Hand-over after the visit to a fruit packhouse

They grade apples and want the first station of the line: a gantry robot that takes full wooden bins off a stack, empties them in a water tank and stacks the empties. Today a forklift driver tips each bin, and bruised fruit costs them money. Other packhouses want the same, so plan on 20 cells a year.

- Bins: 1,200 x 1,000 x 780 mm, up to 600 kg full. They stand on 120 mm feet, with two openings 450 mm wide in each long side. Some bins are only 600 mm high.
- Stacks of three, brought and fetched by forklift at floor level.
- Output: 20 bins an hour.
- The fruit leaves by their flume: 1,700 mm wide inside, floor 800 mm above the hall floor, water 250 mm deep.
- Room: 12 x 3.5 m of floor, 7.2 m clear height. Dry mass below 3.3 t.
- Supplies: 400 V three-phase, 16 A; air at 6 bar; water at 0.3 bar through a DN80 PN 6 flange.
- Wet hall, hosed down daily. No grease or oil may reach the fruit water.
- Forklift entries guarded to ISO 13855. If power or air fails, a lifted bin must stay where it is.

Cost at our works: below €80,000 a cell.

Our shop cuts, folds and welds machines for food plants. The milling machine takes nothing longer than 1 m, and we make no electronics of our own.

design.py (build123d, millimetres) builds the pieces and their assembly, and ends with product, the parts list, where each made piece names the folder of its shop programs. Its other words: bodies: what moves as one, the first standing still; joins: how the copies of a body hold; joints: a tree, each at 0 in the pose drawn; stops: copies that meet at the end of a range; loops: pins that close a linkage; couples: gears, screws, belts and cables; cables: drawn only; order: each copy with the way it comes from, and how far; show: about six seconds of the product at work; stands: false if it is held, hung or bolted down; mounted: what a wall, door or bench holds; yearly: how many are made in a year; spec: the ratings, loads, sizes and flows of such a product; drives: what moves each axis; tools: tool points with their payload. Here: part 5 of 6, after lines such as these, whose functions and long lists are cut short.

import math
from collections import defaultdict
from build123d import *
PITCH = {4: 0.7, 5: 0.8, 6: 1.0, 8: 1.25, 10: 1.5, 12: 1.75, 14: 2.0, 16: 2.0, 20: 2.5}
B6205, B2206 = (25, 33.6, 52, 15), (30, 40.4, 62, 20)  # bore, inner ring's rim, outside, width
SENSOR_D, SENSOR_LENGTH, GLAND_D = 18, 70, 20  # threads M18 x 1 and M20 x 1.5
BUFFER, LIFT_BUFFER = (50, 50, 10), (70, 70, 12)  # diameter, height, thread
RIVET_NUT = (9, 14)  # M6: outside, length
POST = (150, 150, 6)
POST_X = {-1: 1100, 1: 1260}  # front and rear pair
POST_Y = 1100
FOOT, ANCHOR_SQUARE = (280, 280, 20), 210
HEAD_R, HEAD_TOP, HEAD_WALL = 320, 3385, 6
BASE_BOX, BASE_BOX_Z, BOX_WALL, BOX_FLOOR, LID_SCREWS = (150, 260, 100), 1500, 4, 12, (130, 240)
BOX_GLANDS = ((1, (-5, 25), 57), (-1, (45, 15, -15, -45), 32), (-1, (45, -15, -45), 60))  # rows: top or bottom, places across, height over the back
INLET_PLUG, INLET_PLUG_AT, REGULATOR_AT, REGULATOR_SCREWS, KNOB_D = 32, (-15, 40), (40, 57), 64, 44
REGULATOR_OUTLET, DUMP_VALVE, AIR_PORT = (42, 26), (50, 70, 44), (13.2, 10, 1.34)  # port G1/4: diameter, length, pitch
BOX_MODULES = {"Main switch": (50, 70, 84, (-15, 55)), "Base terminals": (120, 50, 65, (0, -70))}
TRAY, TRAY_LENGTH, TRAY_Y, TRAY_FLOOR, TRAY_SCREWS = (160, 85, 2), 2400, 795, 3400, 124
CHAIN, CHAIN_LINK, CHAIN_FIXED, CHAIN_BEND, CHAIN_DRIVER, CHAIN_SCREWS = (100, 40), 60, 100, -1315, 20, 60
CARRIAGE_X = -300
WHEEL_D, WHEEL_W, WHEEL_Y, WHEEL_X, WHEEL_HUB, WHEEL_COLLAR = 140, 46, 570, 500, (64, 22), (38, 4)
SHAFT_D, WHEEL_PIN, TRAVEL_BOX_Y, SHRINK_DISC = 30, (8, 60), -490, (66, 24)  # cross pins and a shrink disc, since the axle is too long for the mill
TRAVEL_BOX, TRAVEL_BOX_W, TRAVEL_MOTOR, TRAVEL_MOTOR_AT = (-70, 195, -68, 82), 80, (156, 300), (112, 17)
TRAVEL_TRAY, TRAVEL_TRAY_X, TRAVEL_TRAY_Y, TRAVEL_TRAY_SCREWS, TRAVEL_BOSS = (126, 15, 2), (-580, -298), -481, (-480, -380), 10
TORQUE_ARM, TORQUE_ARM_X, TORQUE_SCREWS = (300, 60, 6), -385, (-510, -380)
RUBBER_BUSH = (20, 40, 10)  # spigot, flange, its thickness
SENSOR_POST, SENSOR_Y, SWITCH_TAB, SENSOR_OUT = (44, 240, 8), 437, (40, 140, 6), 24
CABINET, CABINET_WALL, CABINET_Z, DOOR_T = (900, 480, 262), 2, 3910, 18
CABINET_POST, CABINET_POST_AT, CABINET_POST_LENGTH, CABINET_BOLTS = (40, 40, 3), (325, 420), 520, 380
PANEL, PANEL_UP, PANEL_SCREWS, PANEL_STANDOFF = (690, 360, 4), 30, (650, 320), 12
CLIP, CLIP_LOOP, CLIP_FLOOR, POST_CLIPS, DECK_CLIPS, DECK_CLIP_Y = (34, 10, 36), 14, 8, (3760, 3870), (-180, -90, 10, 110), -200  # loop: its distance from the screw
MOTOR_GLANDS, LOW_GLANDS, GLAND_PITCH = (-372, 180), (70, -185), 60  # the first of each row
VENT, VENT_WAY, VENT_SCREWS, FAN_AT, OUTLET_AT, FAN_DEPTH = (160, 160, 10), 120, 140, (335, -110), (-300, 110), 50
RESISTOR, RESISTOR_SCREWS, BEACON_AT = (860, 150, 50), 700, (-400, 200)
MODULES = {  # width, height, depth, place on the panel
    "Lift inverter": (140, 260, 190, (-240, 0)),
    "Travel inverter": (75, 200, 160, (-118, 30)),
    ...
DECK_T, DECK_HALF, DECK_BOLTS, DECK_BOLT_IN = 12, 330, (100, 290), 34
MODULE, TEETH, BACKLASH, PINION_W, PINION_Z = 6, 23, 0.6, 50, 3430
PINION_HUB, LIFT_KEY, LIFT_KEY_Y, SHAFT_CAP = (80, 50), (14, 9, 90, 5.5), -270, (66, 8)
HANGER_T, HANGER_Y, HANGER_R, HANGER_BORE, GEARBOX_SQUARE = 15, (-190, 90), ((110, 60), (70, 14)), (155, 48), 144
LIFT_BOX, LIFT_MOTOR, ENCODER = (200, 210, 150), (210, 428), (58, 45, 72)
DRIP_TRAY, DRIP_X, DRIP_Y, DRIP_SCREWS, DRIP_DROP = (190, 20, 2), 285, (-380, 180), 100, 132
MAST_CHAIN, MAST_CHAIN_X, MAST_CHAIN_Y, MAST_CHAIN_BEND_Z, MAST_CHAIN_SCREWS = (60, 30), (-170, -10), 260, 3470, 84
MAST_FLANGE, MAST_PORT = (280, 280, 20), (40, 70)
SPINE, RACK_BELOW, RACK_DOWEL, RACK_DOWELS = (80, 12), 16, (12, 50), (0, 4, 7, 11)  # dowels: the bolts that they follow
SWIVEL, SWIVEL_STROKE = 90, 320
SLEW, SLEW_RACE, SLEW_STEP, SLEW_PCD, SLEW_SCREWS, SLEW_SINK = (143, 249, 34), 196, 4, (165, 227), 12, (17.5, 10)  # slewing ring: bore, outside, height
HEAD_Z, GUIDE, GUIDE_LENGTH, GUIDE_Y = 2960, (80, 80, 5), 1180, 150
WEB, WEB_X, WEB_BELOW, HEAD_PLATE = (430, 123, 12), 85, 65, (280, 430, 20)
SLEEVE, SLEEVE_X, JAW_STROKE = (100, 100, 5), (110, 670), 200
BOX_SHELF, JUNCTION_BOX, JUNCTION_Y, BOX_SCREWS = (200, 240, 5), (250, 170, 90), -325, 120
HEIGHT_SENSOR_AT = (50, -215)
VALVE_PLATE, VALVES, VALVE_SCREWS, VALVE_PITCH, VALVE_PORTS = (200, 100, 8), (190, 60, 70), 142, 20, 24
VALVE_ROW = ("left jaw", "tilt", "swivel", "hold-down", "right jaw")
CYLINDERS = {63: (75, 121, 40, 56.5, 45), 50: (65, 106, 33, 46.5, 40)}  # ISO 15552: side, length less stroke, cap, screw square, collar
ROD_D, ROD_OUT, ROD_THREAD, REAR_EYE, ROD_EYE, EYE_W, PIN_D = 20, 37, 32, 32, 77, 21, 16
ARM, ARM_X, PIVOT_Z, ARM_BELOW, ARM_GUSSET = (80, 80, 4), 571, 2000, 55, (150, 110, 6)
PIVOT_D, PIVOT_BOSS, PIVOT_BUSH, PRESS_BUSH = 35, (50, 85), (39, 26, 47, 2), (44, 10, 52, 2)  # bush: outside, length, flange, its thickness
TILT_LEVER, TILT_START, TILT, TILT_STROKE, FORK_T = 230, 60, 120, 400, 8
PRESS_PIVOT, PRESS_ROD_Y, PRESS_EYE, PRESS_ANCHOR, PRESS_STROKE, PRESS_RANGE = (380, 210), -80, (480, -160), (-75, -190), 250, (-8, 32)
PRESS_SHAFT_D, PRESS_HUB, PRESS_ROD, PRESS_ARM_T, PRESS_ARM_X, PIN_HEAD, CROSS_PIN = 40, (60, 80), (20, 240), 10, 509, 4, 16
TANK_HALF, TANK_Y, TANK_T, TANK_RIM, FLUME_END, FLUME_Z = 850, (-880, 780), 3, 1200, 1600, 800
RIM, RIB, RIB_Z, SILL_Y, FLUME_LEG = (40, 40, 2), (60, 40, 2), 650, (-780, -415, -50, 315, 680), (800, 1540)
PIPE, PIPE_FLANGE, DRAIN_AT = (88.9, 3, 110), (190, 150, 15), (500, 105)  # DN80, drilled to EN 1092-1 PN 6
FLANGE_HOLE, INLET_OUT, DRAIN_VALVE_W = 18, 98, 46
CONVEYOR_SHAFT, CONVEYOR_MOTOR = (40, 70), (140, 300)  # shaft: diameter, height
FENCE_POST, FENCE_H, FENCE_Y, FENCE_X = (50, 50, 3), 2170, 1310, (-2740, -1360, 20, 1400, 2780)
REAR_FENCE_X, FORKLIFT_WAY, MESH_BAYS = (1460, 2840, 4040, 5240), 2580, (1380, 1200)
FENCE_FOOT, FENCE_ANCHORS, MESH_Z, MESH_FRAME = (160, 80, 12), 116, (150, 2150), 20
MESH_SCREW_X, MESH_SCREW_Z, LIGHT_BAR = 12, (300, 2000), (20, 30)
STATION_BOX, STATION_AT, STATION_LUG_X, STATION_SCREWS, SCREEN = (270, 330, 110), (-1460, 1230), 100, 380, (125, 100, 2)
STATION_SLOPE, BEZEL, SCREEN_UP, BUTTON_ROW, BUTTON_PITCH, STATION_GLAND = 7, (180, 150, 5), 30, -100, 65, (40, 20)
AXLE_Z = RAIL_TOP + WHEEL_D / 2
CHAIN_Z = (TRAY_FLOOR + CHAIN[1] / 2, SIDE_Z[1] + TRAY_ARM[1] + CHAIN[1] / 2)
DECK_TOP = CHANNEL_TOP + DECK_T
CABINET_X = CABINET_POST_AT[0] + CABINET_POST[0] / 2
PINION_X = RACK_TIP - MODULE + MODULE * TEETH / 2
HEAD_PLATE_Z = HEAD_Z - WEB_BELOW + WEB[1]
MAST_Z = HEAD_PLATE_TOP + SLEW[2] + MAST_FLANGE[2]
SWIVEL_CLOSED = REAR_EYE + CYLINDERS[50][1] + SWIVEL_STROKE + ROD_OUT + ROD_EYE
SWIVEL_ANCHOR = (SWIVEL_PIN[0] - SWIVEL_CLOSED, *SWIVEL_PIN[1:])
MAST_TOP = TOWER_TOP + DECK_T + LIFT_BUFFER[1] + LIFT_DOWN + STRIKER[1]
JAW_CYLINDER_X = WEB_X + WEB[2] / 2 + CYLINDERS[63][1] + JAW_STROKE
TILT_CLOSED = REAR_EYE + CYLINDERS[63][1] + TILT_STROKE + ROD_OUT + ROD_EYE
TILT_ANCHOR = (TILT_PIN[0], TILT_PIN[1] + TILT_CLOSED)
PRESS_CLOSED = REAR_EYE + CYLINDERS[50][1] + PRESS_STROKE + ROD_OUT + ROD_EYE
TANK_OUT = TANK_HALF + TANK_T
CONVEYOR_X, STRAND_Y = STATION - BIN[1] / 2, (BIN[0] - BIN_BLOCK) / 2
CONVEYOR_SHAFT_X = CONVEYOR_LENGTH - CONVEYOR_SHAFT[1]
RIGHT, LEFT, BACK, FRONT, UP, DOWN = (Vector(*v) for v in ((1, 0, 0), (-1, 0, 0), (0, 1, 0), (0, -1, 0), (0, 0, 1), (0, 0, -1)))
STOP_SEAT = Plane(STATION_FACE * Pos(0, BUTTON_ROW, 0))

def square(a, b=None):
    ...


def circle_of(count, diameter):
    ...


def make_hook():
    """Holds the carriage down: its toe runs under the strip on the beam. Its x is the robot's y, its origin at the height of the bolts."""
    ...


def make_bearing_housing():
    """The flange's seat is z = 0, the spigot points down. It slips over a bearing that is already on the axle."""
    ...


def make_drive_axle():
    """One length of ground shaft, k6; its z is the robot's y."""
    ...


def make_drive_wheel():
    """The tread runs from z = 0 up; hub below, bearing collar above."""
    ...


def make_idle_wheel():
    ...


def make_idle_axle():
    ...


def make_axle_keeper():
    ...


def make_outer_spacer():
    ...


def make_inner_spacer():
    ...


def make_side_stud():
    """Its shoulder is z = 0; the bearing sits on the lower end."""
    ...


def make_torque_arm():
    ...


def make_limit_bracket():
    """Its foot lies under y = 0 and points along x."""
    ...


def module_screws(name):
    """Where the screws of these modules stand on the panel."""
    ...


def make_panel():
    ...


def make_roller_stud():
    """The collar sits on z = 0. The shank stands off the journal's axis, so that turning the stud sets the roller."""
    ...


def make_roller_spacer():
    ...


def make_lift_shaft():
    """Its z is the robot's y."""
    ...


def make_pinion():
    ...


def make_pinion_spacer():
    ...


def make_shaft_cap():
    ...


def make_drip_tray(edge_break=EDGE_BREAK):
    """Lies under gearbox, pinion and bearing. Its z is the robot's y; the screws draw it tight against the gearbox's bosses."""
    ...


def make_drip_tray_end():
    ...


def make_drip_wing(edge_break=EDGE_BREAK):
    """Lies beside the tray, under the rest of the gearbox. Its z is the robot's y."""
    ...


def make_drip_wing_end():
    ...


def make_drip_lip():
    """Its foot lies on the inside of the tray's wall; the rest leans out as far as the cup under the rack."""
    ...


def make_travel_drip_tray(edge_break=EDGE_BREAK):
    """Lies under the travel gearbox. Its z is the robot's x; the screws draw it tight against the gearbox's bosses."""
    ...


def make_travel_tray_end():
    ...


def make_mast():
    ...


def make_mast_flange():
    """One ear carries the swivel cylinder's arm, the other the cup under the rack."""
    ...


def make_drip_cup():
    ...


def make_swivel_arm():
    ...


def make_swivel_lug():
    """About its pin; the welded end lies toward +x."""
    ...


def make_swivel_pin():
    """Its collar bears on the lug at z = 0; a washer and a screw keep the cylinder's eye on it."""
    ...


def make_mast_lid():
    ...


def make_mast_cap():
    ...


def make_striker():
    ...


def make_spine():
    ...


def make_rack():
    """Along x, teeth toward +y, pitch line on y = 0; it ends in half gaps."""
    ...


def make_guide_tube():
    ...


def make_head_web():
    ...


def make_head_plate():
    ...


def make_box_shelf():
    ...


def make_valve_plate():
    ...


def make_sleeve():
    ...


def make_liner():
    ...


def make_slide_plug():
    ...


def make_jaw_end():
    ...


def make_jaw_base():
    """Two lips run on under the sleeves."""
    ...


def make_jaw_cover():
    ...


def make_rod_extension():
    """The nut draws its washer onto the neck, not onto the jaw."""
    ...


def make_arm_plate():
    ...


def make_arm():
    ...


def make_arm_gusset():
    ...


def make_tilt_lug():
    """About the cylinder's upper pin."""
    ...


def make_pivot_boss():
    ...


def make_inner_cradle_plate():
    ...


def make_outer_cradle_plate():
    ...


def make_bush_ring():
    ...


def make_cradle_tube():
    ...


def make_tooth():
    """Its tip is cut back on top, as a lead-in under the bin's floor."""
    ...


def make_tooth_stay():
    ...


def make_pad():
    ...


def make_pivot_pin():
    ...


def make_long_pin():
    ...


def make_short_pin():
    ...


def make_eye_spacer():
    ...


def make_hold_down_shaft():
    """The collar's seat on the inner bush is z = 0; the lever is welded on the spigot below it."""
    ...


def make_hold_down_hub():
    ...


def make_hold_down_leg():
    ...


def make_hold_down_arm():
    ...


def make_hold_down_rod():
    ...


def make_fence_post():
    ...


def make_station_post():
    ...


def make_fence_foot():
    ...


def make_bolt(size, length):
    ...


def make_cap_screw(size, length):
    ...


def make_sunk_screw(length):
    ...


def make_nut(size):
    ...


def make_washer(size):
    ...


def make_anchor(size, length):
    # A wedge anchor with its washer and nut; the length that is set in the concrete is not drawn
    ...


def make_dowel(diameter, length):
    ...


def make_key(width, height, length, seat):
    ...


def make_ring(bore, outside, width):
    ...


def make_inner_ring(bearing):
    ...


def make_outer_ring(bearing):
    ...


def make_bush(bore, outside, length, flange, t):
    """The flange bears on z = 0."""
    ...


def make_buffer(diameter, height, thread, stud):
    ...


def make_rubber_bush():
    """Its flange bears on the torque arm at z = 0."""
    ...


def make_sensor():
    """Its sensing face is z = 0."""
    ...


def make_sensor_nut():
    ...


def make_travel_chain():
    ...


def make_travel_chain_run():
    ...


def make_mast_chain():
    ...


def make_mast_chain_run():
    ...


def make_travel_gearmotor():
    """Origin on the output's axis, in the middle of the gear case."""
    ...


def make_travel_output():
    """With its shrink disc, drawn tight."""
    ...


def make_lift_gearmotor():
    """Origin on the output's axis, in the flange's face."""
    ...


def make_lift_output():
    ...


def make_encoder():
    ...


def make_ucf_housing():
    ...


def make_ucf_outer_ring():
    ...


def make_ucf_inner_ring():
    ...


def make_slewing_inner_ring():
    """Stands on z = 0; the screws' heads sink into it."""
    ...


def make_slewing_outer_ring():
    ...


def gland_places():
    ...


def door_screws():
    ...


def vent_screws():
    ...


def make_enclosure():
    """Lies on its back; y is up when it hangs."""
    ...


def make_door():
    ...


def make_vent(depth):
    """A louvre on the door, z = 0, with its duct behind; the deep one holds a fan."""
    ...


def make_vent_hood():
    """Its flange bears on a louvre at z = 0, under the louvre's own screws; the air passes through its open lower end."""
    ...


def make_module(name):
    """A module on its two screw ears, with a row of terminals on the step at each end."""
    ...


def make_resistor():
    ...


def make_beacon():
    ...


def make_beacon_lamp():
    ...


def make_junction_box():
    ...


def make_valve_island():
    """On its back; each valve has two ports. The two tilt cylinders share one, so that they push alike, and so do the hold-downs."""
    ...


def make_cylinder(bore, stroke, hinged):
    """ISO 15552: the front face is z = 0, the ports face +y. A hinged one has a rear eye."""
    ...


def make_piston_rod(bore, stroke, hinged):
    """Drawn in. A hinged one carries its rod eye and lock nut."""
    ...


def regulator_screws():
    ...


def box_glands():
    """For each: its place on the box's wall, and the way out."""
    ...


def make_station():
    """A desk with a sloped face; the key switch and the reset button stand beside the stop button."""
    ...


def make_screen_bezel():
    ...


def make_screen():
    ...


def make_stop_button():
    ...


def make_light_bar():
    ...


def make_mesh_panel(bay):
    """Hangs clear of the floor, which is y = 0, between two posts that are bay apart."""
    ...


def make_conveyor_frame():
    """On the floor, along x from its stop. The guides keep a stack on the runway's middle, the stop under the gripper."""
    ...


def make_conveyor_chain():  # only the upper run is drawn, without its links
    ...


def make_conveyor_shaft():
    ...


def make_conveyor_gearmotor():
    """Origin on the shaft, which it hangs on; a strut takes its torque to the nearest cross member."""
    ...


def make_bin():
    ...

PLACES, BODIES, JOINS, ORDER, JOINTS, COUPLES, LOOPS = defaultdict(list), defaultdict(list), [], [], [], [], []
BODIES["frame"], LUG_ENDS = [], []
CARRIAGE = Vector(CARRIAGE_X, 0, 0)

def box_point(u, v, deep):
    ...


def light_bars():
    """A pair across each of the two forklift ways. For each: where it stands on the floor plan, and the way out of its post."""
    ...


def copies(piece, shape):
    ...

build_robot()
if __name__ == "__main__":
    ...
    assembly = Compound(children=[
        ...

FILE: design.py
        *copies("Inner ring 6205", make_inner_ring(B6205)),  # Inner ring 6205
        *copies("Outer ring 6205", make_outer_ring(B6205)),  # Outer ring 6205
        *copies("Roller stud", make_roller_stud()),  # Roller stud
        *copies("Roller spacer", make_roller_spacer()),  # Roller spacer
        *copies("Drive axle", make_drive_axle()),  # Drive axle
        *copies("Wheel pin", make_dowel(*WHEEL_PIN)),  # Wheel pin
        *copies("Travel gearmotor", make_travel_gearmotor()),  # Travel gearmotor
        *copies("Travel output", make_travel_output()),  # Travel output
        *copies("Encoder", make_encoder()),  # Encoder
        *copies("Drive wheel", make_drive_wheel()),  # Drive wheel
        *copies("Torque arm", make_torque_arm()),  # Torque arm
        *copies("Rubber bush", make_rubber_bush()),  # Rubber bush
        *copies("Bearing housing", make_bearing_housing()),  # Bearing housing
        *copies("Inner ring 2206", make_inner_ring(B2206)),  # Inner ring 2206
        *copies("Outer ring 2206", make_outer_ring(B2206)),  # Outer ring 2206
        *copies("Idle wheel", make_idle_wheel()),  # Idle wheel
        *copies("Inner spacer", make_inner_spacer()),  # Inner spacer
        *copies("Outer spacer", make_outer_spacer()),  # Outer spacer
        *copies("Axle keeper", make_axle_keeper()),  # Axle keeper
        *copies("Idle axle", make_idle_axle()),  # Idle axle
        *copies("Side stud", make_side_stud()),  # Side stud
        *copies("Sensor", make_sensor()),  # Sensor
        *copies("Sensor nut", make_sensor_nut()),  # Sensor nut
        *copies("Limit bracket", make_limit_bracket()),  # Limit bracket
        *copies("Lift buffer", make_buffer(*LIFT_BUFFER, DECK_T)),  # Lift buffer
        *copies("Mast flange", make_mast_flange()),  # Mast flange
        *copies("Mast", make_mast()),  # Mast
        *copies("Mast lid", make_mast_lid()),  # Mast lid
        *copies("Drip cup", make_drip_cup()),  # Drip cup
        *copies("Swivel arm", make_swivel_arm()),  # Swivel arm
        *copies("Swivel lug", make_swivel_lug()),  # Swivel lug
        *copies("Spine", make_spine()),  # Spine
        *copies("Striker", make_striker()),  # Striker
        *copies("Grommet", make_bush(30, MAST_PORT[0], 10, 50, 3)),  # Grommet
        *copies("Rack", make_rack()),  # Rack
        *copies("Rack dowel", make_dowel(*RACK_DOWEL)),  # Rack dowel
        *copies("Mast cap", make_mast_cap()),  # Mast cap
        *copies("UCF housing", make_ucf_housing()),  # UCF housing
        *copies("UCF outer ring", make_ucf_outer_ring()),  # UCF outer ring
        *copies("UCF inner ring", make_ucf_inner_ring()),  # UCF inner ring
        *copies("Lift shaft", make_lift_shaft()),  # Lift shaft
        *copies("Lift key", make_key(*LIFT_KEY)),  # Lift key
        *copies("Pinion", make_pinion()),  # Pinion
        *copies("Pinion spacer", make_pinion_spacer()),  # Pinion spacer
        *copies("Lift gearmotor", make_lift_gearmotor()),  # Lift gearmotor
        *copies("Lift output", make_lift_output()),  # Lift output
        *copies("Shaft cap", make_shaft_cap()),  # Shaft cap
        *copies("Drip tray", make_drip_tray()),  # Drip tray
        *copies("Drip tray end", make_drip_tray_end()),  # Drip tray end
        *copies("Drip wing", make_drip_wing()),  # Drip wing
        *copies("Drip wing end", make_drip_wing_end()),  # Drip wing end
        *copies("Drip lip", make_drip_lip()),  # Drip lip
        *copies("Travel drip tray", make_travel_drip_tray()),  # Travel drip tray
        *copies("Travel tray end", make_travel_tray_end()),  # Travel tray end
        *copies("Enclosure", make_enclosure()),  # Enclosure
        *copies("Braking resistor", make_resistor()),  # Braking resistor
        *copies("Beacon", make_beacon()),  # Beacon
        *copies("Red lamp", make_beacon_lamp()),  # Red lamp
        *copies("Blue lamp", make_beacon_lamp()),  # Blue lamp
        *copies("Panel", make_panel()),  # Panel
        *copies("Lift inverter", make_module("Lift inverter")),  # Lift inverter
        *copies("Travel inverter", make_module("Travel inverter")),  # Travel inverter
        *copies("Breaker", make_module("Breaker")),  # Breaker
        *copies("Contactor", make_module("Contactor")),  # Contactor
        *copies("Safety relay", make_module("Safety relay")),  # Safety relay
        *copies("Power supply", make_module("Power supply")),  # Power supply
        *copies("Controller", make_module("Controller")),  # Controller
        *copies("Terminal strip", make_module("Terminal strip")),  # Terminal strip
        *copies("Door", make_door()),  # Door
        *copies("Filter fan", make_vent(FAN_DEPTH)),  # Filter fan
        *copies("Outlet filter", make_vent(DOOR_T)),  # Outlet filter
        *copies("Vent hood", make_vent_hood()),  # Vent hood
        *copies("Mast chain", make_mast_chain()),  # Mast chain
        *copies("Mast chain run", make_mast_chain_run()),  # Mast chain run
        *copies("Swivel pin", make_swivel_pin()),  # Swivel pin
        *copies("Swivel cylinder", make_cylinder(50, SWIVEL_STROKE, True)),  # Swivel cylinder
        *copies("Swivel piston", make_piston_rod(50, SWIVEL_STROKE, True)),  # Swivel piston
        *copies("Hook", make_hook()),  # Hook
        *copies("Head plate", make_head_plate()),  # Head plate
        *copies("Head web", make_head_web()),  # Head web
        *copies("Guide tube", make_guide_tube()),  # Guide tube
        *copies("Box shelf", make_box_shelf()),  # Box shelf
        *copies("Valve plate", make_valve_plate()),  # Valve plate
        *copies("Slewing inner ring", make_slewing_inner_ring()),  # Slewing inner ring
        *copies("Slewing outer ring", make_slewing_outer_ring()),  # Slewing outer ring
        *copies("Height sensor", make_sensor()),  # Height sensor
        *copies("Jaw cylinder", make_cylinder(63, JAW_STROKE, False)),  # Jaw cylinder
        *copies("Jaw piston", make_piston_rod(63, JAW_STROKE, False)),  # Jaw piston
        *copies("Rod extension", make_rod_extension()),  # Rod extension
        *copies("Liner", make_liner()),  # Liner
        *copies("Slide plug", make_slide_plug()),  # Slide plug
        *copies("Plug pin", make_dowel(8, GUIDE[0])),  # Plug pin
        *copies("Jaw end", make_jaw_end()),  # Jaw end
        *copies("Sleeve", make_sleeve()),  # Sleeve
        *copies("Jaw base", make_jaw_base()),  # Jaw base
        *copies("Jaw cover", make_jaw_cover()),  # Jaw cover
        *copies("Arm plate", make_arm_plate()),  # Arm plate
        *copies("Arm", make_arm()),  # Arm
        *copies("Pivot boss", make_pivot_boss()),  # Pivot boss
        *copies("Arm gusset", make_arm_gusset()),  # Arm gusset
        *copies("Tilt lug", make_tilt_lug()),  # Tilt lug
        *copies("Pivot bush", make_bush(PIVOT_D, *PIVOT_BUSH)),  # Pivot bush
        *copies("Cradle tube", make_cradle_tube()),  # Cradle tube
        *copies("Inner cradle plate", make_inner_cradle_plate()),  # Inner cradle plate
        *copies("Outer cradle plate", make_outer_cradle_plate()),  # Outer cradle plate
        *copies("Tooth", make_tooth()),  # Tooth
        *copies("Tooth stay", make_tooth_stay()),  # Tooth stay
        *copies("Pad", make_pad()),  # Pad
        *copies("Bush ring", make_bush_ring()),  # Bush ring
        *copies("Hold-down bush", make_bush(PRESS_SHAFT_D, *PRESS_BUSH)),  # Hold-down bush
        *copies("Hold-down cylinder", make_cylinder(50, PRESS_STROKE, True)),  # Hold-down cylinder
        *copies("Hold-down piston", make_piston_rod(50, PRESS_STROKE, True)),  # Hold-down piston
        *copies("Eye spacer", make_eye_spacer()),  # Eye spacer
        *copies("Long pin", make_long_pin()),  # Long pin
        *copies("Hold-down hub", make_hold_down_hub()),  # Hold-down hub
        *copies("Hold-down leg", make_hold_down_leg()),  # Hold-down leg
        *copies("Hold-down arm", make_hold_down_arm()),  # Hold-down arm
        *copies("Hold-down shaft", make_hold_down_shaft()),  # Hold-down shaft
        *copies("Hold-down rod", make_hold_down_rod()),  # Hold-down rod
        *copies("Cross pin", make_dowel(CROSS_PIN, PRESS_HUB[0])),  # Cross pin
        *copies("Short pin", make_short_pin()),  # Short pin
        *copies("Pivot pin", make_pivot_pin()),  # Pivot pin
        *copies("Tilt cylinder", make_cylinder(63, TILT_STROKE, True)),  # Tilt cylinder
        *copies("Tilt piston", make_piston_rod(63, TILT_STROKE, True)),  # Tilt piston
        *copies("Bin", make_bin()),  # Bin
        *copies("Junction box", make_junction_box()),  # Junction box
        *copies("Valve island", make_valve_island()),  # Valve island
        *copies("Travel chain", make_travel_chain()),  # Travel chain
        *copies("Travel chain run", make_travel_chain_run()),  # Travel chain run
        *copies("Conveyor frame", make_conveyor_frame()),  # Conveyor frame
        *copies("Conveyor chain", make_conveyor_chain()),  # Conveyor chain
        *copies("Conveyor gearmotor", make_conveyor_gearmotor()),  # Conveyor gearmotor
        *copies("Conveyor shaft", make_conveyor_shaft()),  # Conveyor shaft
        *copies("Fence foot", make_fence_foot()),  # Fence foot
        *copies("Fence post", make_fence_post()),  # Fence post
        *copies("Rivet nut", make_ring(6, *RIVET_NUT)),  # Rivet nut
        *copies("Fence anchor", make_anchor(12, FENCE_FOOT[2])),  # Fence anchor
        *copies("Station post", make_station_post()),  # Station post
        *copies("Wide mesh panel", make_mesh_panel(MESH_BAYS[0])),  # Wide mesh panel
        *copies("Narrow mesh panel", make_mesh_panel(MESH_BAYS[1])),  # Narrow mesh panel
        *copies("Light bar", make_light_bar()),  # Light bar
        *copies("Operator station", make_station()),  # Operator station
        *copies("Screen bezel", make_screen_bezel()),  # Screen bezel
        *copies("Screen", make_screen()),  # Screen
        *copies("Stop button", make_stop_button()),  # Stop button
        *copies("Bolt M8x16", make_bolt(8, 16)),  # Bolt M8x16
        *copies("Bolt M8x25", make_bolt(8, 25)),  # Bolt M8x25
        *copies("Bolt M8x55", make_bolt(8, 55)),  # Bolt M8x55
        *copies("Bolt M10x10", make_bolt(10, 10)),  # Bolt M10x10
        *copies("Bolt M10x25", make_bolt(10, 25)),  # Bolt M10x25
        *copies("Bolt M10x40", make_bolt(10, 40)),  # Bolt M10x40
        *copies("Bolt M10x50", make_bolt(10, 50)),  # Bolt M10x50
        *copies("Bolt M12x25", make_bolt(12, 25)),  # Bolt M12x25
        *copies("Bolt M12x35", make_bolt(12, 35)),  # Bolt M12x35
        *copies("Bolt M12x40", make_bolt(12, 40)),  # Bolt M12x40
        *copies("Bolt M12x45", make_bolt(12, 45)),  # Bolt M12x45
        *copies("Bolt M12x55", make_bolt(12, 55)),  # Bolt M12x55
        *copies("Bolt M14x35", make_bolt(14, 35)),  # Bolt M14x35
        *copies("Bolt M16x40", make_bolt(16, 40)),  # Bolt M16x40
        *copies("Bolt M16x50", make_bolt(16, 50)),  # Bolt M16x50
        *copies("Bolt M16x140", make_bolt(16, 140)),  # Bolt M16x140
        *copies("Cap screw M4x8", make_cap_screw(4, 8)),  # Cap screw M4x8
        *copies("Cap screw M4x12", make_cap_screw(4, 12)),  # Cap screw M4x12
        *copies("Cap screw M4x16", make_cap_screw(4, 16)),  # Cap screw M4x16
        *copies("Cap screw M6x10", make_cap_screw(6, 10)),  # Cap screw M6x10
        *copies("Cap screw M6x16", make_cap_screw(6, 16)),  # Cap screw M6x16
        *copies("Cap screw M6x25", make_cap_screw(6, 25)),  # Cap screw M6x25
        *copies("Cap screw M6x30", make_cap_screw(6, 30)),  # Cap screw M6x30
        *copies("Cap screw M6x40", make_cap_screw(6, 40)),  # Cap screw M6x40
        *copies("Cap screw M8x12", make_cap_screw(8, 12)),  # Cap screw M8x12
        *copies("Cap screw M8x20", make_cap_screw(8, 20)),  # Cap screw M8x20
        *copies("Cap screw M10x35", make_cap_screw(10, 35)),  # Cap screw M10x35
        *copies("Nut M8", make_nut(8)),  # Nut M8
        *copies("Nut M10", make_nut(10)),  # Nut M10
        *copies("Nut M12", make_nut(12)),  # Nut M12
        *copies("Nut M16", make_nut(16)),  # Nut M16
        *copies("Sunk screw M6x16", make_sunk_screw(16)),  # Sunk screw M6x16
        *copies("Sunk screw M6x25", make_sunk_screw(25)),  # Sunk screw M6x25
        *copies("Washer M8", make_washer(8)),  # Washer M8
        *copies("Washer M10", make_washer(10)),  # Washer M10
        *copies("Washer M12", make_washer(12)),  # Washer M12
        *copies("Washer M16", make_washer(16)),  # Washer M16
    ])

# ---------------------------------------------------------------- product
S235, STAINLESS, C45 = "mild steel S235", "stainless steel 304", "steel C45"
RED, GREY, YELLOW = "#a8231b paint", "#3f464e paint", "#e3cc22 paint"
MADE = {
    (S235, RED): "Post, Foot plate, Splice flange, Stub, Stub flange, Handle, Head cheek, Outer strip, Inner strip, Saddle, Seat, Seat gusset, Tie lug, Tie eye, Long tie rod, Short tie rod, "
                 "Front beam, Rear beam, Beam cap, Beam lug, Crush tube, End plate, End tube, Flag rail, Limit cam, Hook strip, Tray arm, Front side, Rear side, Arch, Side cap, Cross channel, Bearing boss, Idle cheek, "
                 "Guide shelf, Guide gusset, Torque arm, Switch tab, Chain driver, Cabinet post, Post sleeve, Deck, Top plate, Tower post, Roller lug, Gearbox hanger, Bearing hanger",
    (S235, "light grey paint"): "Lifting eye, Sensor post",
    (STAINLESS, GREY): "Head web, Head plate, Box shelf, Valve plate, Sleeve, Jaw end, Jaw base, Jaw cover",
    (S235, YELLOW): "Fence post, Station post, Fence foot",
    (S235, "zinc steel"): "Flag holder, Flag bar, Limit bracket, Bearing housing, Idle axle, Axle keeper, Outer spacer, Inner spacer, Roller spacer, Pinion spacer, Shaft cap",
    ("galvanised steel DX51D", "zinc steel"): "Tray, Panel",
    ("structural steel S355", RED): "Hook",
    (C45, "zinc steel"): "Drive axle, Drive wheel, Idle wheel, Side stud, Roller stud",
    (C45, "blackened steel"): "Rack, Lift shaft",
    ("alloy steel 42CrMo4", "blackened steel"): "Pinion",
    (STAINLESS, "stainless steel"): "Rail, Drip tray, Drip tray end, Drip wing, Drip wing end, Drip lip, Travel drip tray, Travel tray end, Drip cup, Mast, Mast flange, Mast lid, Mast cap, Striker, Spine, Swivel arm, Swivel lug, Swivel pin, Guide tube, "
                                    "Rod extension, Arm plate, Arm, Arm gusset, Tilt lug, Pivot boss, Inner cradle plate, "
                                    "Outer cradle plate, Bush ring, Cradle tube, Tooth, Tooth stay, Pivot pin, Long pin, Short pin, Hold-down shaft, Hold-down hub, Hold-down leg, Hold-down arm, Hold-down rod, "
                                    "Tank side, Tank front, Tank back, Tank floor, Flume floor, Tank sill, Tank rib, Flume leg, Side rim, Front rim, Inlet box, Inlet end, Pipe stub, Pipe flange, "
                                    "Front outrigger, Rear outrigger",
    ("acetal (POM)", "white plastic"): "Mast roller, Pad, Eye spacer",
    ("acetal (POM)", "black plastic"): "Liner, Slide plug",
}
STANDARDS = {"Bolt": "ISO4017", "Cap screw": "ISO4762", "Sunk screw": "ISO10642", "Nut": "ISO7040"}


def thread(size, point, way, length, male=False, pitch=None):
    return {"male": male, "d": size, "pitch": pitch or PITCH[size], "from": list(Vector(point)), "to": list(Vector(point) + way * length)}


def unit(name, finish, material, grams, threads=None, **more):
    return {"bought": name, "finish": finish, "material": material, "grams": grams, **({"threads": threads} if threads else {}), **more}


def cylinder_parts(kind, bore, stroke, barrel_grams, rod_grams, extras, barrel_threads=None, rod_threads=None):
    name = f"ISO 15552 air cylinder {bore} x {stroke}, stainless rod, end cushions, IP68 reed switches, a pilot-operated check valve in each port, {extras}"
    return {f"{kind} cylinder": unit(name, "anodised aluminium", "aluminium", barrel_grams, barrel_threads), f"{kind} piston": unit(name, "chrome", "hard-chromed stainless steel", rod_grams, rod_threads)}


TRAVEL_DRIVE = "geared brake motor with hollow shaft and shrink disc, 400 V 0.75 kW, gearbox 20:1, 70 rpm, 10 N m brake"
LIFT_DRIVE = "bevel-geared brake motor with hollow shaft, 400 V 4 kW, gearbox 35:1, 41 rpm, 60 N m brake, double seals"
BEACON, STATION_UNIT = "signal tower 24 V 5 W, two lamps and sounder", "operator station 24 V 10 W with touch panel, key switch and reset button"
FLANGE_BEARING, BEARING_2206 = "flanged bearing unit UCF208, shaft 40, bolts 102 apart", "self-aligning ball bearing 2206-2RS, 30 x 62 x 20"
SLEWING_RING = "sealed four-point slewing ring 143 x 249 x 34, stainless, static 150 kN and 7 kN m"
CONVEYOR = "two-strand chain conveyor for bin stacks, 3.3 m, 3600 kg, 0.1 m/s, with guides, stop, photocells and geared motor 400 V 0.75 kW 80:1 with built-in inverter and safe torque off"
EYES = "rear eye and rod eye with PTFE bushes"
TRAVEL_CHAIN_UNIT = "energy chain 100 x 40, bend radius 145, 2.9 m, with end brackets"
MAST_CHAIN_UNIT = "energy chain 60 x 30, bend radius 80, 3.1 m, with end brackets"
BOUGHT = {
    "Post anchor": unit("wedge anchor M20 with nut and washer", "zinc steel", "steel", 200),
    "Fence anchor": unit("wedge anchor M12 with nut and washer", "zinc steel", "steel", 45),
    "Washer M8": unit("penny washer M8 x 30", "stainless steel", "stainless steel", 8),
    "Washer M10": unit("large washer ISO 7093 M10 x 30", "zinc steel", "steel", 12),
    "Washer M12": unit("penny washer M12 x 50", "stainless steel", "stainless steel", 43),
    "Washer M16": unit("thick washer DIN 7349 M16, 40 x 6", "stainless steel", "stainless steel", 49),
    "Rack dowel": {"bought": "ISO2338 12x50"},
    "Plug pin": {"bought": "ISO2338 8x80"},
    "Cross pin": {"bought": "ISO2338 16x60", "finish": "stainless steel"},
    "Wheel pin": {"bought": "ISO2338 8x60"},
    "Rivet nut": unit("blind rivet nut M6 x 14, small head", "zinc steel", "steel", 4, [thread(6, (0, 0, 0), UP, RIVET_NUT[1])]),
    "Lift key": unit("parallel key DIN 6885 A 14 x 9 x 90", "bright steel", C45, 86),
    "Inner ring 6205": {"bought": "BEARING 6205"},
    "Outer ring 6205": {"bought": "BEARING 6205"},
    "Inner ring 2206": unit(BEARING_2206, "bright steel", "bearing steel 100Cr6", 90),
    "Outer ring 2206": unit(BEARING_2206, "bright steel", "bearing steel 100Cr6", 170),
    "Slewing inner ring": unit(SLEWING_RING, "stainless steel", "stainless steel 420", 2600),
    "Slewing outer ring": unit(SLEWING_RING, "stainless steel", "stainless steel 420", 3900, [thread(10, (u, v, 0), UP, SLEW[2] - SLEW_STEP) for u, v in circle_of(SLEW_SCREWS, SLEW_PCD[1])]),
    "Rubber bush": unit("rubber buffer bush 40 x 10 for torque arms, bore 12.5", "black rubber", "rubber NBR", 15),
    "UCF housing": unit(FLANGE_BEARING, "green paint", "cast iron", 1280),
    "UCF outer ring": unit(FLANGE_BEARING, "bright steel", "bearing steel 100Cr6 with rubber seals", 341),
    "UCF inner ring": unit(FLANGE_BEARING, "bright steel", "bearing steel 100Cr6", 279),
    "Pivot bush": unit("flanged polymer plain bearing bush 35 x 39 x 26", "dark grey plastic", "acetal (POM)", 10),
    "Hold-down bush": unit("flanged polymer plain bearing bush 40 x 44 x 10", "dark grey plastic", "acetal (POM)", 5),
    "End buffer": unit("cellular polyurethane crane buffer 50 x 50, 100 J, with stud M10", "black rubber", "polyurethane rubber", 100, [thread(10, (0, 0, 0), DOWN, 35, True)]),
    "Lift buffer": unit("cellular polyurethane crane buffer 70 x 70, 460 J, with stud M12", "black rubber", "polyurethane rubber", 230, [thread(LIFT_BUFFER[2], (0, 0, 0), DOWN, DECK_T, True)]),
    "Turnbuckle": unit("turnbuckle DIN 1480 M16 with weld ends", RED, S235, 900),
    "Sensor": unit("inductive proximity sensor M18, 24 V 0.3 W, 20 mm on steel and stainless, make and break outputs", "nickel", "brass", 70, [thread(SENSOR_D, (0, 0, 0), DOWN, SENSOR_LENGTH - 10, True, 1)]),
    "Height sensor": unit("laser distance sensor M18, 24 V 1 W, 3 m, IP67", "stainless steel", "stainless steel", 70, [thread(SENSOR_D, (0, 0, 0), DOWN, SENSOR_LENGTH - 10, True, 1)]),
    "Sensor nut": unit("lock nut M18 x 1, 24 across flats", "nickel", "brass", 8, [thread(SENSOR_D, (0, 0, 0), UP, 4, pitch=1)]),
    "Earth lug": unit("ring cable lug M6 for earth, 10 mm2", "tin", "copper", 3),
    "Serrated washer": unit("serrated lock washer DIN 6798 A 6.4", "stainless steel", "stainless steel", 0.35),
    "Gland": unit("cable gland M20 x 1.5", "grey plastic", "PA6", 10, [thread(GLAND_D, (0, 0, 0), DOWN, 9, True, 1.5)]),
    "Cable clip": unit("screw-on cable clip 30 x 26, for M4", "black plastic", "PA6", 6),
    "Grommet": unit("rubber grommet for a hole of 40", "black rubber", "rubber EPDM", 10),
    "Travel chain": unit(TRAVEL_CHAIN_UNIT, "black plastic", "PA6-GF30", 2300),
    "Travel chain run": unit(TRAVEL_CHAIN_UNIT, "black plastic", "PA6-GF30", 1300),
    "Mast chain": unit(MAST_CHAIN_UNIT, "black plastic", "PA6-GF30", 300),
    "Mast chain run": unit(MAST_CHAIN_UNIT, "black plastic", "PA6-GF30", 1800),

    "Travel gearmotor": unit(TRAVEL_DRIVE, "#d8482a paint", "aluminium", 24000, [thread(10, (x + WHEEL_X, 0, TRAVEL_BOX[3] + RUBBER_BUSH[2]), DOWN, 24) for x in TORQUE_SCREWS]
                             + [thread(6, (x + WHEEL_X, 0, TRAVEL_BOX[2] - TRAVEL_BOSS), UP, 16) for x in TRAVEL_TRAY_SCREWS]
                             + [thread(4, (TRAVEL_MOTOR_AT[0] + s * ENCODER[2] / 2, TRAVEL_BOX_W / 2 + TRAVEL_MOTOR[1], TRAVEL_MOTOR_AT[1]), FRONT, 12) for s in (-1, 1)]),
    "Travel output": unit(TRAVEL_DRIVE, "bright steel", C45, 1100),
    "Lift gearmotor": unit(LIFT_DRIVE, RED, "cast iron", 72000, [thread(14, (u, 0, v), FRONT, 26) for u, v in square(GEARBOX_SQUARE)]
                           + [thread(8, (0, (s * DRIP_SCREWS - LIFT_BOX[2]) / 2, -DRIP_DROP), UP, 20) for s in (-1, 1)]
                           + [thread(4, (-LIFT_BOX[0] / 2 - LIFT_MOTOR[1], s * ENCODER[2] / 2 - LIFT_BOX[2] / 2 - 10, 0), RIGHT, 12) for s in (-1, 1)]),
    "Lift output": unit(LIFT_DRIVE, "bright steel", C45, 2500),
    "Encoder": unit("multi-turn absolute encoder 24 V 2 W for the motor's rear shaft", "aluminium", "aluminium", 400),
    "Enclosure": unit("sheet-steel enclosure 900 x 480 x 262, IP55", "#d5d9d2 paint", "steel", 17500, [thread(8, (u, v + PANEL_UP, CABINET_WALL), UP, PANEL_STANDOFF) for u, v in square(*PANEL_SCREWS)]
                      + [thread(GLAND_D, (u, v, 0), UP, CABINET_WALL, pitch=1.5) for u, v in gland_places()] + [thread(6, (u, v, CABINET[2]), DOWN, 9) for u, v in door_screws()]
                      + [thread(GLAND_D, (BEACON_AT[0], CABINET[1] / 2, BEACON_AT[1]), FRONT, CABINET_WALL, pitch=1.5)]),
    "Door": unit("gasketed door for enclosure 900 x 480", "#d5d9d2 paint", "steel", 7000, [thread(4, (u, v, DOOR_T), DOWN, 8) for u, v in vent_screws()]),
    "Filter fan": unit("filter fan 120, 24 V 8 W, 100 m3/h, IP54", "light grey plastic", "PC-ABS V0", 480),
    "Outlet filter": unit("outlet filter 120, IP54", "light grey plastic", "PC-ABS V0", 170),
    "Vent hood": unit("hose-proof hood for filter fan or outlet filter 120, brings it to IP55", "stainless steel", STAINLESS, 560),
    "Lift inverter": unit("frequency inverter 400 V 5.5 kW 12 A, safe torque off, brake output, with fan", "dark grey plastic", "PC-ABS V0", 3500),
    "Travel inverter": unit("frequency inverter 400 V 1.1 kW 3 A, safe torque off, safely limited speed, brake output, with fan", "dark grey plastic", "PC-ABS V0", 1400),
    "Breaker": unit("circuit breaker 400 V 16 A, three-pole", "white plastic", "PA6 V0", 350),
    "Contactor": unit("contactor 400 V 18 A, coil 24 V 4 W", "grey plastic", "PA6 V0", 400),
    "Safety relay": unit("configurable safety relay 24 V 3 W, ten two-channel inputs, four safe outputs 2 A", "yellow plastic", "PA6 V0", 300),
    "Power supply": unit("power supply 400 V in, 24 V 10 A out", "aluminium", "aluminium", 1000),
    "Controller": unit("programmable controller 24 V 12 W with fieldbus and inputs", "#4a5a66 plastic", "PC-ABS V0", 600),
    "Terminal strip": unit("two-tier terminal strip, 64 ways, 4 mm2, with earth bar", "light grey plastic", "PA6 V0", 450),
    "Braking resistor": unit("braking resistor 75 ohm 500 W in its housing, with thermal cut-out", "white paint", "aluminium", 4500,
                             [thread(6, (s * RESISTOR_SCREWS / 2, 0, 0), UP, 14) for s in (-1, 1)] + [thread(GLAND_D, (0, 0, 0), UP, 10, pitch=1.5)]),
    "Beacon": unit(BEACON, "black plastic", "PC", 300, [thread(GLAND_D, (0, 0, 0), DOWN, 9, True, 1.5)]),
    "Red lamp": unit(BEACON, "red plastic", "PC", 70),
    "Blue lamp": unit(BEACON, "blue plastic", "PC", 70),
    "Junction box": unit("junction box with fieldbus input module 24 V 3 W, IP67", "#c3cbcc plastic", "PC", 1200, [thread(6, (s * BOX_SCREWS / 2, 0, 0), UP, 14) for s in (-1, 1)]),
    "Valve island": unit("valve island 24 V 5 W with a supply of its own for the coils, five 5/3 solenoid valves that vent at rest, with throttles", "aluminium", "aluminium", 1400),
    **cylinder_parts("Jaw", 63, JAW_STROKE, 2000, 920, "rod thread M16 x 1.5", [thread(8, (u, v, -CYLINDERS[63][1] - JAW_STROKE), UP, 18) for u, v in square(CYLINDERS[63][3])],
                     [thread(16, (0, 0, ROD_OUT), UP, ROD_THREAD, True, 1.5)]),
    **cylinder_parts("Tilt", 63, TILT_STROKE, 3100, 1650, EYES),
    **cylinder_parts("Hold-down", 50, PRESS_STROKE, 1700, 1150, EYES),
    **cylinder_parts("Swivel", 50, SWIVEL_STROKE, 1950, 1320, EYES),
    "Base box": unit("enclosure 150 x 260 x 100, IP66", "light grey plastic", "PC V0", 950, [thread(4, (u, v, BASE_BOX[2]), DOWN, 11) for u, v in square(*LID_SCREWS)]
                     + [thread(4, (u, v, BOX_FLOOR), DOWN, 11) for name in BOX_MODULES for u, v in module_screws(name)] + [thread(4, p, LEFT, 11) for p in regulator_screws()]
                     + [thread(GLAND_D, p, -way, BOX_WALL, pitch=1.5) for p, way in box_glands()] + [thread(INLET_PLUG, (-BASE_BOX[0] / 2, *INLET_PLUG_AT), RIGHT, BOX_WALL, pitch=1.5)]),
    "Box lid": unit("gasketed lid for enclosure 150 x 260", "light grey plastic", "PC V0", 190),
    "Mains plug": unit("mains plug, appliance inlet IEC 60309, 400 V 16 A, five pins", "red plastic", "PA6 V0", 170, [thread(INLET_PLUG, (0, 0, 0), DOWN, 12, True, 1.5)]),
    "Main switch": unit("lockable main switch 400 V 25 A, three-pole", "yellow plastic", "PA6 V0", 230),
    "Base terminals": unit("two-tier terminal strip, 36 ways, 4 mm2, with earth bar", "light grey plastic", "PA6 V0", 260),
    "Filter regulator": unit("air filter regulator G1/4 with lockable shut-off, gauge and bracket, 6 bar", "aluminium", "aluminium", 450,
                             [thread(AIR_PORT[0], (0, *REGULATOR_OUTLET), FRONT, AIR_PORT[1] + 3, pitch=AIR_PORT[2])]),
    "Dump valve": unit("two-channel safety dump valve G1/4, 24 V 3 W, open to exhaust without power, with soft start and pressure switch", "yellow paint", "aluminium", 500,
                       [thread(AIR_PORT[0], (0, 0, 0), FRONT, AIR_PORT[1], True, AIR_PORT[2])]),
    "Conveyor frame": unit(CONVEYOR, "zinc steel", "steel", 117000),
    "Conveyor chain": unit(CONVEYOR, "blackened steel", "steel", 5000),
    "Conveyor gearmotor": unit(CONVEYOR, "#d8482a paint", "aluminium", 23000),
    "Conveyor shaft": unit(CONVEYOR, "bright steel", C45, 10000),
    "Pipe elbow": unit("weld elbow EN 10253, 90 degrees, 88.9 x 3", "stainless steel", STAINLESS, 1150),
    "Pipe tee": unit("weld tee EN 10253, 88.9 x 3", "stainless steel", STAINLESS, 1250),
    "Supply bend": unit("PVC pressure pipe 90 with bend, flange DN80 PN 6 and EPDM gasket", "dark grey plastic", "PVC", 2100),
    "Drain valve": unit("butterfly valve DN80 PN 6, lug type, stainless disc, EPDM seat, hand lever", "blue paint", "ductile iron, lined with EPDM", 4200,
                        [thread(16, (u, v, 0), UP, DRAIN_VALVE_W) for u, v in circle_of(4, PIPE_FLANGE[1])]),
    "Operator station": unit(STATION_UNIT, "#b4bab6 paint", "steel", 4500, [thread(22, STOP_SEAT.origin, -STOP_SEAT.z_dir, 30, pitch=1)]),
    "Screen bezel": unit(STATION_UNIT, "dark grey plastic", "PC-ABS V0", 140),
    "Screen": unit(STATION_UNIT, "#cdb6e0 plastic", "glass", 30),
    "Stop button": unit("emergency stop button 22 mm, two break contacts, 24 V", "red plastic", "PA6", 60, [thread(22, (0, 0, 0), DOWN, 20, True, 1)]),
    "Light bar": unit("safety light grid 24 V 4 W, 1740 long, resolution 14 mm, 15 ms, sender or receiver", "#d9822b paint", "aluminium", 1300),
    "Wide mesh panel": unit("welded mesh guard panel 1376 x 2000", "black paint", "steel", 13000),
    "Narrow mesh panel": unit("welded mesh guard panel 1196 x 2000", "black paint", "steel", 11600),
    "Bin": unit("wooden fruit bin 1200 x 1000 x 780", "pine", "pine", 45000, prop=True),
}
PIECES = {name: {"folder": name.lower().replace(" ", "_").replace("-", "_"), "material": material, "finish": finish} for (material, finish), names in MADE.items() for name in names.split(", ")}
PIECES |= {name: {"bought": f"{STANDARDS[kind]} {size}", "finish": "stainless steel"} for name in PLACES for kind, _, size in [name.rpartition(" ")] if kind in STANDARDS}
PIECES |= BOUGHT

# Rails: 400 V three-phase, 16 A: mains plug and main switch in the base box, mains cable, breaker, two contactors in series, both inverters; the conveyors from the main switch by way of the base terminals.
#        24 V, 10 A: power supply behind the breaker; it feeds controller, safety relay, sensors, bus modules, fan, beacon, light bars and panel.
#        Safe 24 V, from the safety relay's outputs only: contactor coils, torque enable of all four inverters, the dump valve, and the valve coils (cores of their own in the gripper cable).
#        Air, 6 bar: filter regulator and dump valve on the base box, hose through both energy chains and the slewing ring to the valve island.
# Lift motor 8.2 A and its brake: lift inverter, 12 A, with the braking resistor. Travel motor 1.9 A and its brake: travel inverter, 3 A. Both cables are shielded, with earth.
# Conveyor motors, 1.9 A each: the inverter on each motor; power, earth, bus and torque enable come in one cable from the base box.
# Encoders: each to its inverter. Three station sensors: controller and safety relay. Beacon: controller outputs.
# Reed switches of the seven cylinders and the height sensor: input module in the junction box, which also commands the valve island; bus and 24 V come in the gripper cable.
# The height sensor measures each stack as the gripper runs over it, and the lift creeps through the last 50 mm.
# Safety relay, two channels each: stop button, both light grids and the pressure switch (4.5 bar) through the base box and the control cable; two overtravel and two lift limit sensors.
#        Any of them cuts the safe 24 V: the motors lose torque and the brakes fall in; the valves centre, the supply air is dumped, and the check valves lock all seven cylinders.
# Earth: from the plug by way of the base terminals to the post, the tank and the conveyors; from the cabinet's earth bar to enclosure, door and deck. Gripper and fence carry 24 V only.
# Each cable is drawn as one sheath for all its cores, without its ties
def run(body, *corners):
    """Corners of a cable on one body: (x, y, z), or (x, y, z, bend radius). Off the frame, x counts from the carriage's middle."""
    return [(body, Vector(c[:3]) + (Vector() if body == "frame" else CARRIAGE), c[3] if len(c) > 3 else None) for c in corners]


def cable(d, corners, finish="black rubber"):
    """Straight from corner to corner, and round each corner in an arc."""
    ways = [(b[1] - a[1]).normalized() for a, b in zip(corners, corners[1:])]
    through = [(*corners[0][:2], ways[0])]
    for (body, point, radius), before, after in zip(corners[1:], ways, ways[1:]):
        lead = (radius or 3.2 * d) * math.tan(math.radians(before.get_angle(after) / 2))
        through += [(body, point - before * lead, before), (body, point + after * lead, after)] if lead > 1 else [(body, point, after)]
    through.append((*corners[-1][:2], ways[-1]))
    return {"d": d, "finish": finish, "through": [[body, [round(v, 1) for v in point], [round(v, 3) for v in way]] for body, point, way in through]}


def in_the_box(*corners):
    return run("frame", *[tuple(box_point(*c)) for c in corners])


def box_terminal(module, u, end, deep):
    _, height, _, (_, v) = BOX_MODULES[module]
    return (u, v + end * height / 2, deep)


def up_the_post(k):
    """From over the base box, over the curved head into the tray, and through the travel chain; k is the lane."""
    x, y, back = POST_X[1] - 25 + 30 * k, TRAY_Y + 15 * k, box_point(0, 0, BOX_GLANDS[0][2]).Y
    (low, high), radius, over = CHAIN_Z, (CHAIN_Z[1] - CHAIN_Z[0]) / 2, TRAY_FLOOR + TRAY[1] + 25
    fixed = run("frame", (x, back, BASE_BOX_Z + BASE_BOX[1]), (x, back, over, HEAD_R), (x, y, over), (x - 120, y, over), (x - 300, y, low), (CHAIN_FIXED, y, low))
    return fixed + run("carriage", *[(CHAIN_BEND - CARRIAGE_X - radius, y, z, radius - 1) for z in CHAIN_Z], (CHAIN_DRIVER, y, high), (150 + 18 * k, y, high))


def down_the_mast(k):
    """Through the deck and the mast chain, over the cap, and inside the mast, where it is free to twist, down through the slewing ring."""
    (x0, x1), y, radius = MAST_CHAIN_X, MAST_CHAIN_Y + 9 * k, (MAST_CHAIN_X[1] - MAST_CHAIN_X[0]) / 2
    low, top = MAST_CHAIN_BEND_Z - radius, MAST_TOP + 90 + 10 * k
    return (run("carriage", (x0, y, DECK_TOP + 70), (x0, y, low, radius - 1), (x1, y, low, radius - 1)) + run("mast", (x1, y, MAST_TOP), (x1, y, top), (0, -12 * k, top), (0, -12 * k, MAST_PORT_Z + 200))
            + run("swivel", (0, -12 * k, HEAD_PLATE_Z)))


def to_the_swivel_cylinder(u, v, port):
    """From under the head plate up through the slewing ring, out of the mast's port and along the cylinder."""
    x, y, z = SWIVEL_ANCHOR[0] + port, SWIVEL_ANCHOR[1] + CYLINDERS[50][0] / 2 + 14, SWIVEL_ANCHOR[2]
    return (run("swivel", (u, v, UNDER_HEAD), (u, v, HEAD_PLATE_Z)) + run("mast", (u / 3, v, MAST_PORT_Z - v / 4), (u / 3, 120 + u, MAST_PORT_Z - v / 4), (-250, 130 + u, MAST_PORT_Z - v / 4))
            + run("swivel barrel", (x + 30, y + 10, z + 90), (x, y + 50, z), (x, y, z)))


def terminal(module, u=0, end=-1, copy=0):
    """A terminal at the lower or upper end of a module in the cabinet."""
    _, height, _, *places = MODULES[module]
    return (CABINET_X + 50, places[copy][0] + u, CABINET_Z + PANEL_UP + places[copy][1] + end * height / 2)


def from_strip(gland, u, lane=0):
    """From the terminal strip out through a gland of the low row."""
    x, y, z = start = terminal("Terminal strip", u)
    out = gland_places()[gland][0] + lane
    return run("carriage", start, (x, y, z - 35), (x, out, GLAND_Z), (CABINET_X - 45, out, GLAND_Z))


def from_inverter(gland, module, u, reach, clip, lane=0):
    """From an inverter out through a gland beside the front post, and down through the clips on that; clip is its place in them, (across, out)."""
    (y, v), (x, start, z) = gland_places()[gland], terminal(module, u)
    x, y, low = x + reach - 50, y + lane, GLAND_Z + reach / 2 - 30
    down = [(CABINET_X - CABINET_POST[0] - clip[1], clip[0] - CABINET_POST_AT[1], z) for z in (POST_CLIPS[1] + 45, POST_CLIPS[0] - 15)]
    return run("carriage", (x, start, z), (x, start, low), (x, y, low), (x, y, CABINET_Z + v), (CABINET_X - reach, y, CABINET_Z + v), *down)


def across_the_deck(clip):
    y, z = DECK_CLIP_Y + clip[0], DECK_TOP + clip[1]
    return run("carriage", (DECK_CLIPS[-1] + 70, y, z), (DECK_CLIPS[0] - 30, y, z))


def wire(a, b, z, d=5):
    """Between two terminals, along the height z."""
    return cable(d, run("carriage", a, (a[0], a[1], z), (b[0], b[1], z), b))


def into_the_box(row, k, lane=0):
    """From the floor through a gland at the bottom of the base box."""
    _, places, deep = BOX_GLANDS[row]
    return in_the_box((places[k] + lane, 220 - BASE_BOX_Z, deep), box_terminal("Base terminals", places[k] + lane, -1, deep))


def along_the_tank(k):
    """From the foot of the front fence along the tank's right rib to the foot of the rear post."""
    x, rib, back, end = TANK_OUT + 8 + 10 * k, RIB_Z + RIB[0] / 2 + 5, POST_Y + POST[1] / 2 + 80 + 10 * k, TANK_Y[1] + 40
    return run("frame", (x, FENCE_IN, RAIL_CABLE_Z + 10 * k), (x, -1150, 5), (x, -950, 5), (x, -950, rib), (x, end, rib), (x, end, 5), (x, back, 5), (POST_X[1] - 170, back, 5), (POST_X[1] - 110, back - 40, 120))


def behind_the_conveyors(k):
    """On the floor, from the right end of the tank round the rear post's foot."""
    x = POST_X[1] + FOOT[0] / 2 + 10 + 14 * k
    return run("frame", (x, FLOOR_CABLE_Y + 14 * k, 6), (x, POST_Y + 30, 6), (x - 10, POST_Y + 130, 110))


def conveyor_cable(s, k):
    x, z = s * (CONVEYOR_X + CONVEYOR_SHAFT_X - 170), CONVEYOR_SHAFT[1]
    box, cross = s * (CONVEYOR_MOTOR[0] / 2 + 60), x - s * 310
    return run("frame", (x, box, z), (x, box + s * 60, z), (x - s * 130, box + s * 120, 6), (cross, box + s * 120, 6), (cross, FLOOR_CABLE_Y + 14 * k, 6)) + behind_the_conveyors(k)


def light_bar_cable(n, *corners):
    foot, way = light_bars()[n]
    x, y, _ = foot + way * (LIGHT_BAR[1] / 2)
    return run("frame", (x, y, MESH_SCREW_Z[0] - 20), (x, y, 230), tuple(foot + way * (LIGHT_BAR[1] + 10) + UP * 190), *corners)


def valve(name, k):
    """Out of the upper or lower port of a valve."""
    u, z = (VALVE_ROW.index(name) - len(VALVE_ROW) // 2) * VALVE_PITCH, HEAD_Z + k * VALVE_PORTS / 2
    face = WEB[0] / 2 + VALVE_PLATE[2] + VALVES[2]
    return run("swivel", (u, face, z), (u, face + 85 - abs(u) + 7 * k, z))


def box_lead(s, n):
    """Out of a gland at the side of the junction box."""
    x, y, z = s * (JUNCTION_BOX[0] / 2 + 22), JUNCTION_Y + 45 * (1 - n), HEAD_Z - WEB_BELOW + 35
    return run("swivel", (x, y, z), (x + s * 50, y, z))


def gripper_cables(s, side):
    """For the three cylinders of one side: two air tubes and the lead of the reed switches. The tubes to the arm hang in one loop, in a sleeve."""
    jaw, tilt, press, x = f"{side} jaw", f"{side} tilt barrel", f"{side} hold-down barrel", s * ARM_X
    reach, under = CYLINDERS[63][0] / 2 + 14, HEAD_Z - SLEEVE[1] / 2 - 20

    def loop(u, v):
        return run("swivel", (s * (150 + u), 390, 2895 + v), (s * 330, 650 + 2 * u, 2790 + v, 90)) + run(jaw, (x - s * (70 + u), 350, 2840 + v))

    def round_the_arm(z, y, u):
        return run(jaw, (x + s * 62, y, z), (x + s * 62, -75, z), (x + u, -50, z - 90), (x + u, -50, PIVOT_Z + 150))

    tubes = []
    for k, port, turn in ((-1, JAW_CYLINDER_X - 20, 215), (1, WEB_X + WEB[2] / 2 + 20, 172)):
        tubes.append(valve(jaw, k) + run("swivel", (s * turn, 320, under), (s * turn, 82, under), (s * turn, 82, HEAD_Z), (s * port, 82, HEAD_Z), (s * port, reach, HEAD_Z)))
    for k, port in ((1, REAR_EYE + 20), (-1, TILT_CLOSED - ROD_EYE - ROD_OUT - 20)):
        z, y = PIVOT_Z + TILT_ANCHOR[1] - port, TILT_ANCHOR[0] + reach
        tubes.append(valve("tilt", k) + loop(5 * k, -5) + run(jaw, (x, 290, 2814 if k > 0 else 2780)) + run(tilt, *([] if k > 0 else [(x, y + 40, 2700), (x, y + 40, z)]), (x, y, z)))
    rise = (PRESS_EYE[1] - PRESS_ANCHOR[1]) / (PRESS_EYE[0] - PRESS_ANCHOR[0])
    for k, port in ((1, REAR_EYE + 16), (-1, PRESS_CLOSED - ROD_EYE - ROD_OUT - 16)):
        y, z = PRESS_ANCHOR[0] + port - 3, PIVOT_Z + PRESS_ANCHOR[1] + port * rise + CYLINDERS[50][0] / 2 + 14
        tubes.append(valve("hold-down", k) + loop(5 * k, 5) + round_the_arm(2850 + 6 * k, 300, 12 * k) + run(jaw, (x + 12 * k, -130, PIVOT_Z + 20)) + run(press, (x + 12 * k, -74, 1903), (x + 6 * k - 6, y, 1903), (x, y, z)))
    leads = [
        box_lead(s, 0) + run("swivel", (s * 235, JUNCTION_Y + 60, under), (s * 235, -75, under), (s * 235, -75, HEAD_Z + 15), (s * 235, -36, HEAD_Z + 15)),
        box_lead(s, 1) + run("swivel", (s * 197, -290, 2870), (s * 140, 90, 2850, 60)) + run(jaw, (x - s * 170, TILT_ANCHOR[0] + 15, 2800)) + run(tilt, (x - s * 36, TILT_ANCHOR[0] + 15, 2800)),
        box_lead(s, 2) + run("swivel", (s * 205, -300, 2860), (s * 150, 20, 2840, 50)) + run(jaw, (x - s * 190, -70, 2850), (x, -60, 2840), (x, -48, 2740), (x, -48, PIVOT_Z + 150), (x, -150, PIVOT_Z + 20))
        + run(press, (x + 26, -75, 1890), (x + 20, 60, 1890), (x + 20, 60, 1848)),
    ]
    return [cable(8, tube, "blue plastic") for tube in tubes] + [cable(4, corners) for corners in leads] + [cable(26, loop(0, 0))]


LIFT_MOTOR_Y = HANGER_Y[0] - LIFT_BOX[2] / 2 - 10
LIFT_COWL_X = PINION_X - LIFT_BOX[0] / 2 - LIFT_MOTOR[1]
TRAVEL_MOTOR_X, TRAVEL_MOTOR_Z = TRAVEL_MOTOR_AT[0] - WHEEL_X, AXLE_Z + TRAVEL_MOTOR_AT[1]
EARTH, UNDER_HEAD, BOX_BACK = "#9bbf2e plastic", HEAD_Z - WEB_BELOW - 25, JUNCTION_Y + JUNCTION_BOX[1] / 2
FENCE_IN, RAIL_CABLE_Z, FLOOR_CABLE_Y = FENCE_POST[1] / 2 + MESH_FRAME + 5 - FENCE_Y, MESH_Z[0] + 5, 570
AIR_U, AIR_V = BASE_BOX[0] / 2 + REGULATOR_OUTLET[1], REGULATOR_AT[0] + REGULATOR_OUTLET[0]
POST_LUG_UP, POST_LUG_DOWN, TANK_LUG, DECK_LUG = LUG_ENDS
STATION_CABLE = (STATION_AT[0] + STATION_GLAND[0], -FENCE_Y - FENCE_POST[1] / 2 - STATION_GLAND[1])
GLAND_Z, MAST_PORT_Z, MOTOR_CABLE = CABINET_Z + LOW_GLANDS[1], MAST_Z + MAST_PORT[1], "grey plastic"
CABLES = [
    # mains, control cable and air hose from the base box
    cable(10, in_the_box((12 - BASE_BOX[0] / 2, *INLET_PLUG_AT), (-25, *INLET_PLUG_AT), box_terminal("Main switch", -25, -1, INLET_PLUG_AT[1]))),
    cable(12, in_the_box(box_terminal("Main switch", -5, 1, 57)) + up_the_post(1) + run("carriage", (168, 370, GLAND_Z)) + from_strip(8, 95)[::-1]),
    cable(10, in_the_box(box_terminal("Base terminals", 25, 1, 35), (25, 0, 35), (25, 70, 57)) + up_the_post(0) + run("carriage", (150, 310, GLAND_Z)) + from_strip(7, 65)[::-1]),
    cable(12, in_the_box((AIR_U, AIR_V + DUMP_VALVE[1] + 14, 57), (AIR_U, AIR_V + 140, 57)) + up_the_post(-1)
          + run("carriage", (132, 400, CHAIN_Z[1]), (MAST_CHAIN_X[0], 400, DECK_TOP + 70)) + down_the_mast(1)
          + run("swivel", (0, -12, UNDER_HEAD - 15), (85, 260, UNDER_HEAD - 15), (85, 260, HEAD_Z - 39))),
    # switched mains for the conveyors
    cable(8, in_the_box(box_terminal("Main switch", 0, 1, 28), (0, 118, 28), (-54, 118, 28), box_terminal("Base terminals", -54, 1, 28))),
    # dump valve with the pressure switch
    cable(6, in_the_box((AIR_U + DUMP_VALVE[2] / 2 + 40, AIR_V + 0.3 * DUMP_VALVE[1], 57), (AIR_U + 95, AIR_V + 0.3 * DUMP_VALVE[1], 57), (AIR_U + 95, -200, 60), (BOX_GLANDS[2][1][0], -200, 60),
                        (BOX_GLANDS[2][1][0], -118, 60), box_terminal("Base terminals", BOX_GLANDS[2][1][0], -1, 48))),
    # gripper cable, the valves' lead and the height sensor
    cable(10, from_strip(4, -65) + run("carriage", (215, 130, GLAND_Z), (170, 190, GLAND_Z), (-120, 190, GLAND_Z)) + down_the_mast(-1)
          + run("swivel", (0, 12, 2908), (-30, -100, 2908), (-30, BOX_BACK, 2908))),
    cable(6, run("swivel", (-55, BOX_BACK, 2910), (-55, 185, 2910), (-55, 200, 2870), (-85, 262, 2870), (-85, 262, HEAD_Z - 39))),
    cable(4, run("swivel", (*HEIGHT_SENSOR_AT, HEAD_Z - WEB_BELOW - SENSOR_OUT + SENSOR_LENGTH), (*HEIGHT_SENSOR_AT, HEAD_Z + 10), (HEIGHT_SENSOR_AT[0], BOX_BACK, HEAD_Z + 10))),
    # swivel cylinder: two air tubes and the lead of its reed switches
    *[cable(8, valve("swivel", k) + run("swivel", (18 * k, 370 + 7 * k, UNDER_HEAD)) + to_the_swivel_cylinder(18 * k, 0, port), "blue plastic")
      for k, port in ((-1, REAR_EYE + 16), (1, SWIVEL_CLOSED - ROD_EYE - ROD_OUT - 16))],
    cable(4, run("swivel", (25, BOX_BACK, 2908), (25, -120, 2908)) + to_the_swivel_cylinder(12, -22, SWIVEL_CLOSED / 2)[:-2]
          + run("swivel barrel", (SWIVEL_ANCHOR[0] + SWIVEL_CLOSED / 2, SWIVEL_ANCHOR[1] + 15, SWIVEL_ANCHOR[2] + 80), (SWIVEL_ANCHOR[0] + SWIVEL_CLOSED / 2, SWIVEL_ANCHOR[1] + 15, SWIVEL_ANCHOR[2] + 31))),
    # motors with their brakes, and the encoders
    cable(13, from_inverter(0, "Lift inverter", -20, 105, (-7, 15)) + run("carriage", (240, -400, 3690), (240, -400, 3590), (10, -400, 3590), (10, -400, PINION_Z + 60)), MOTOR_CABLE),
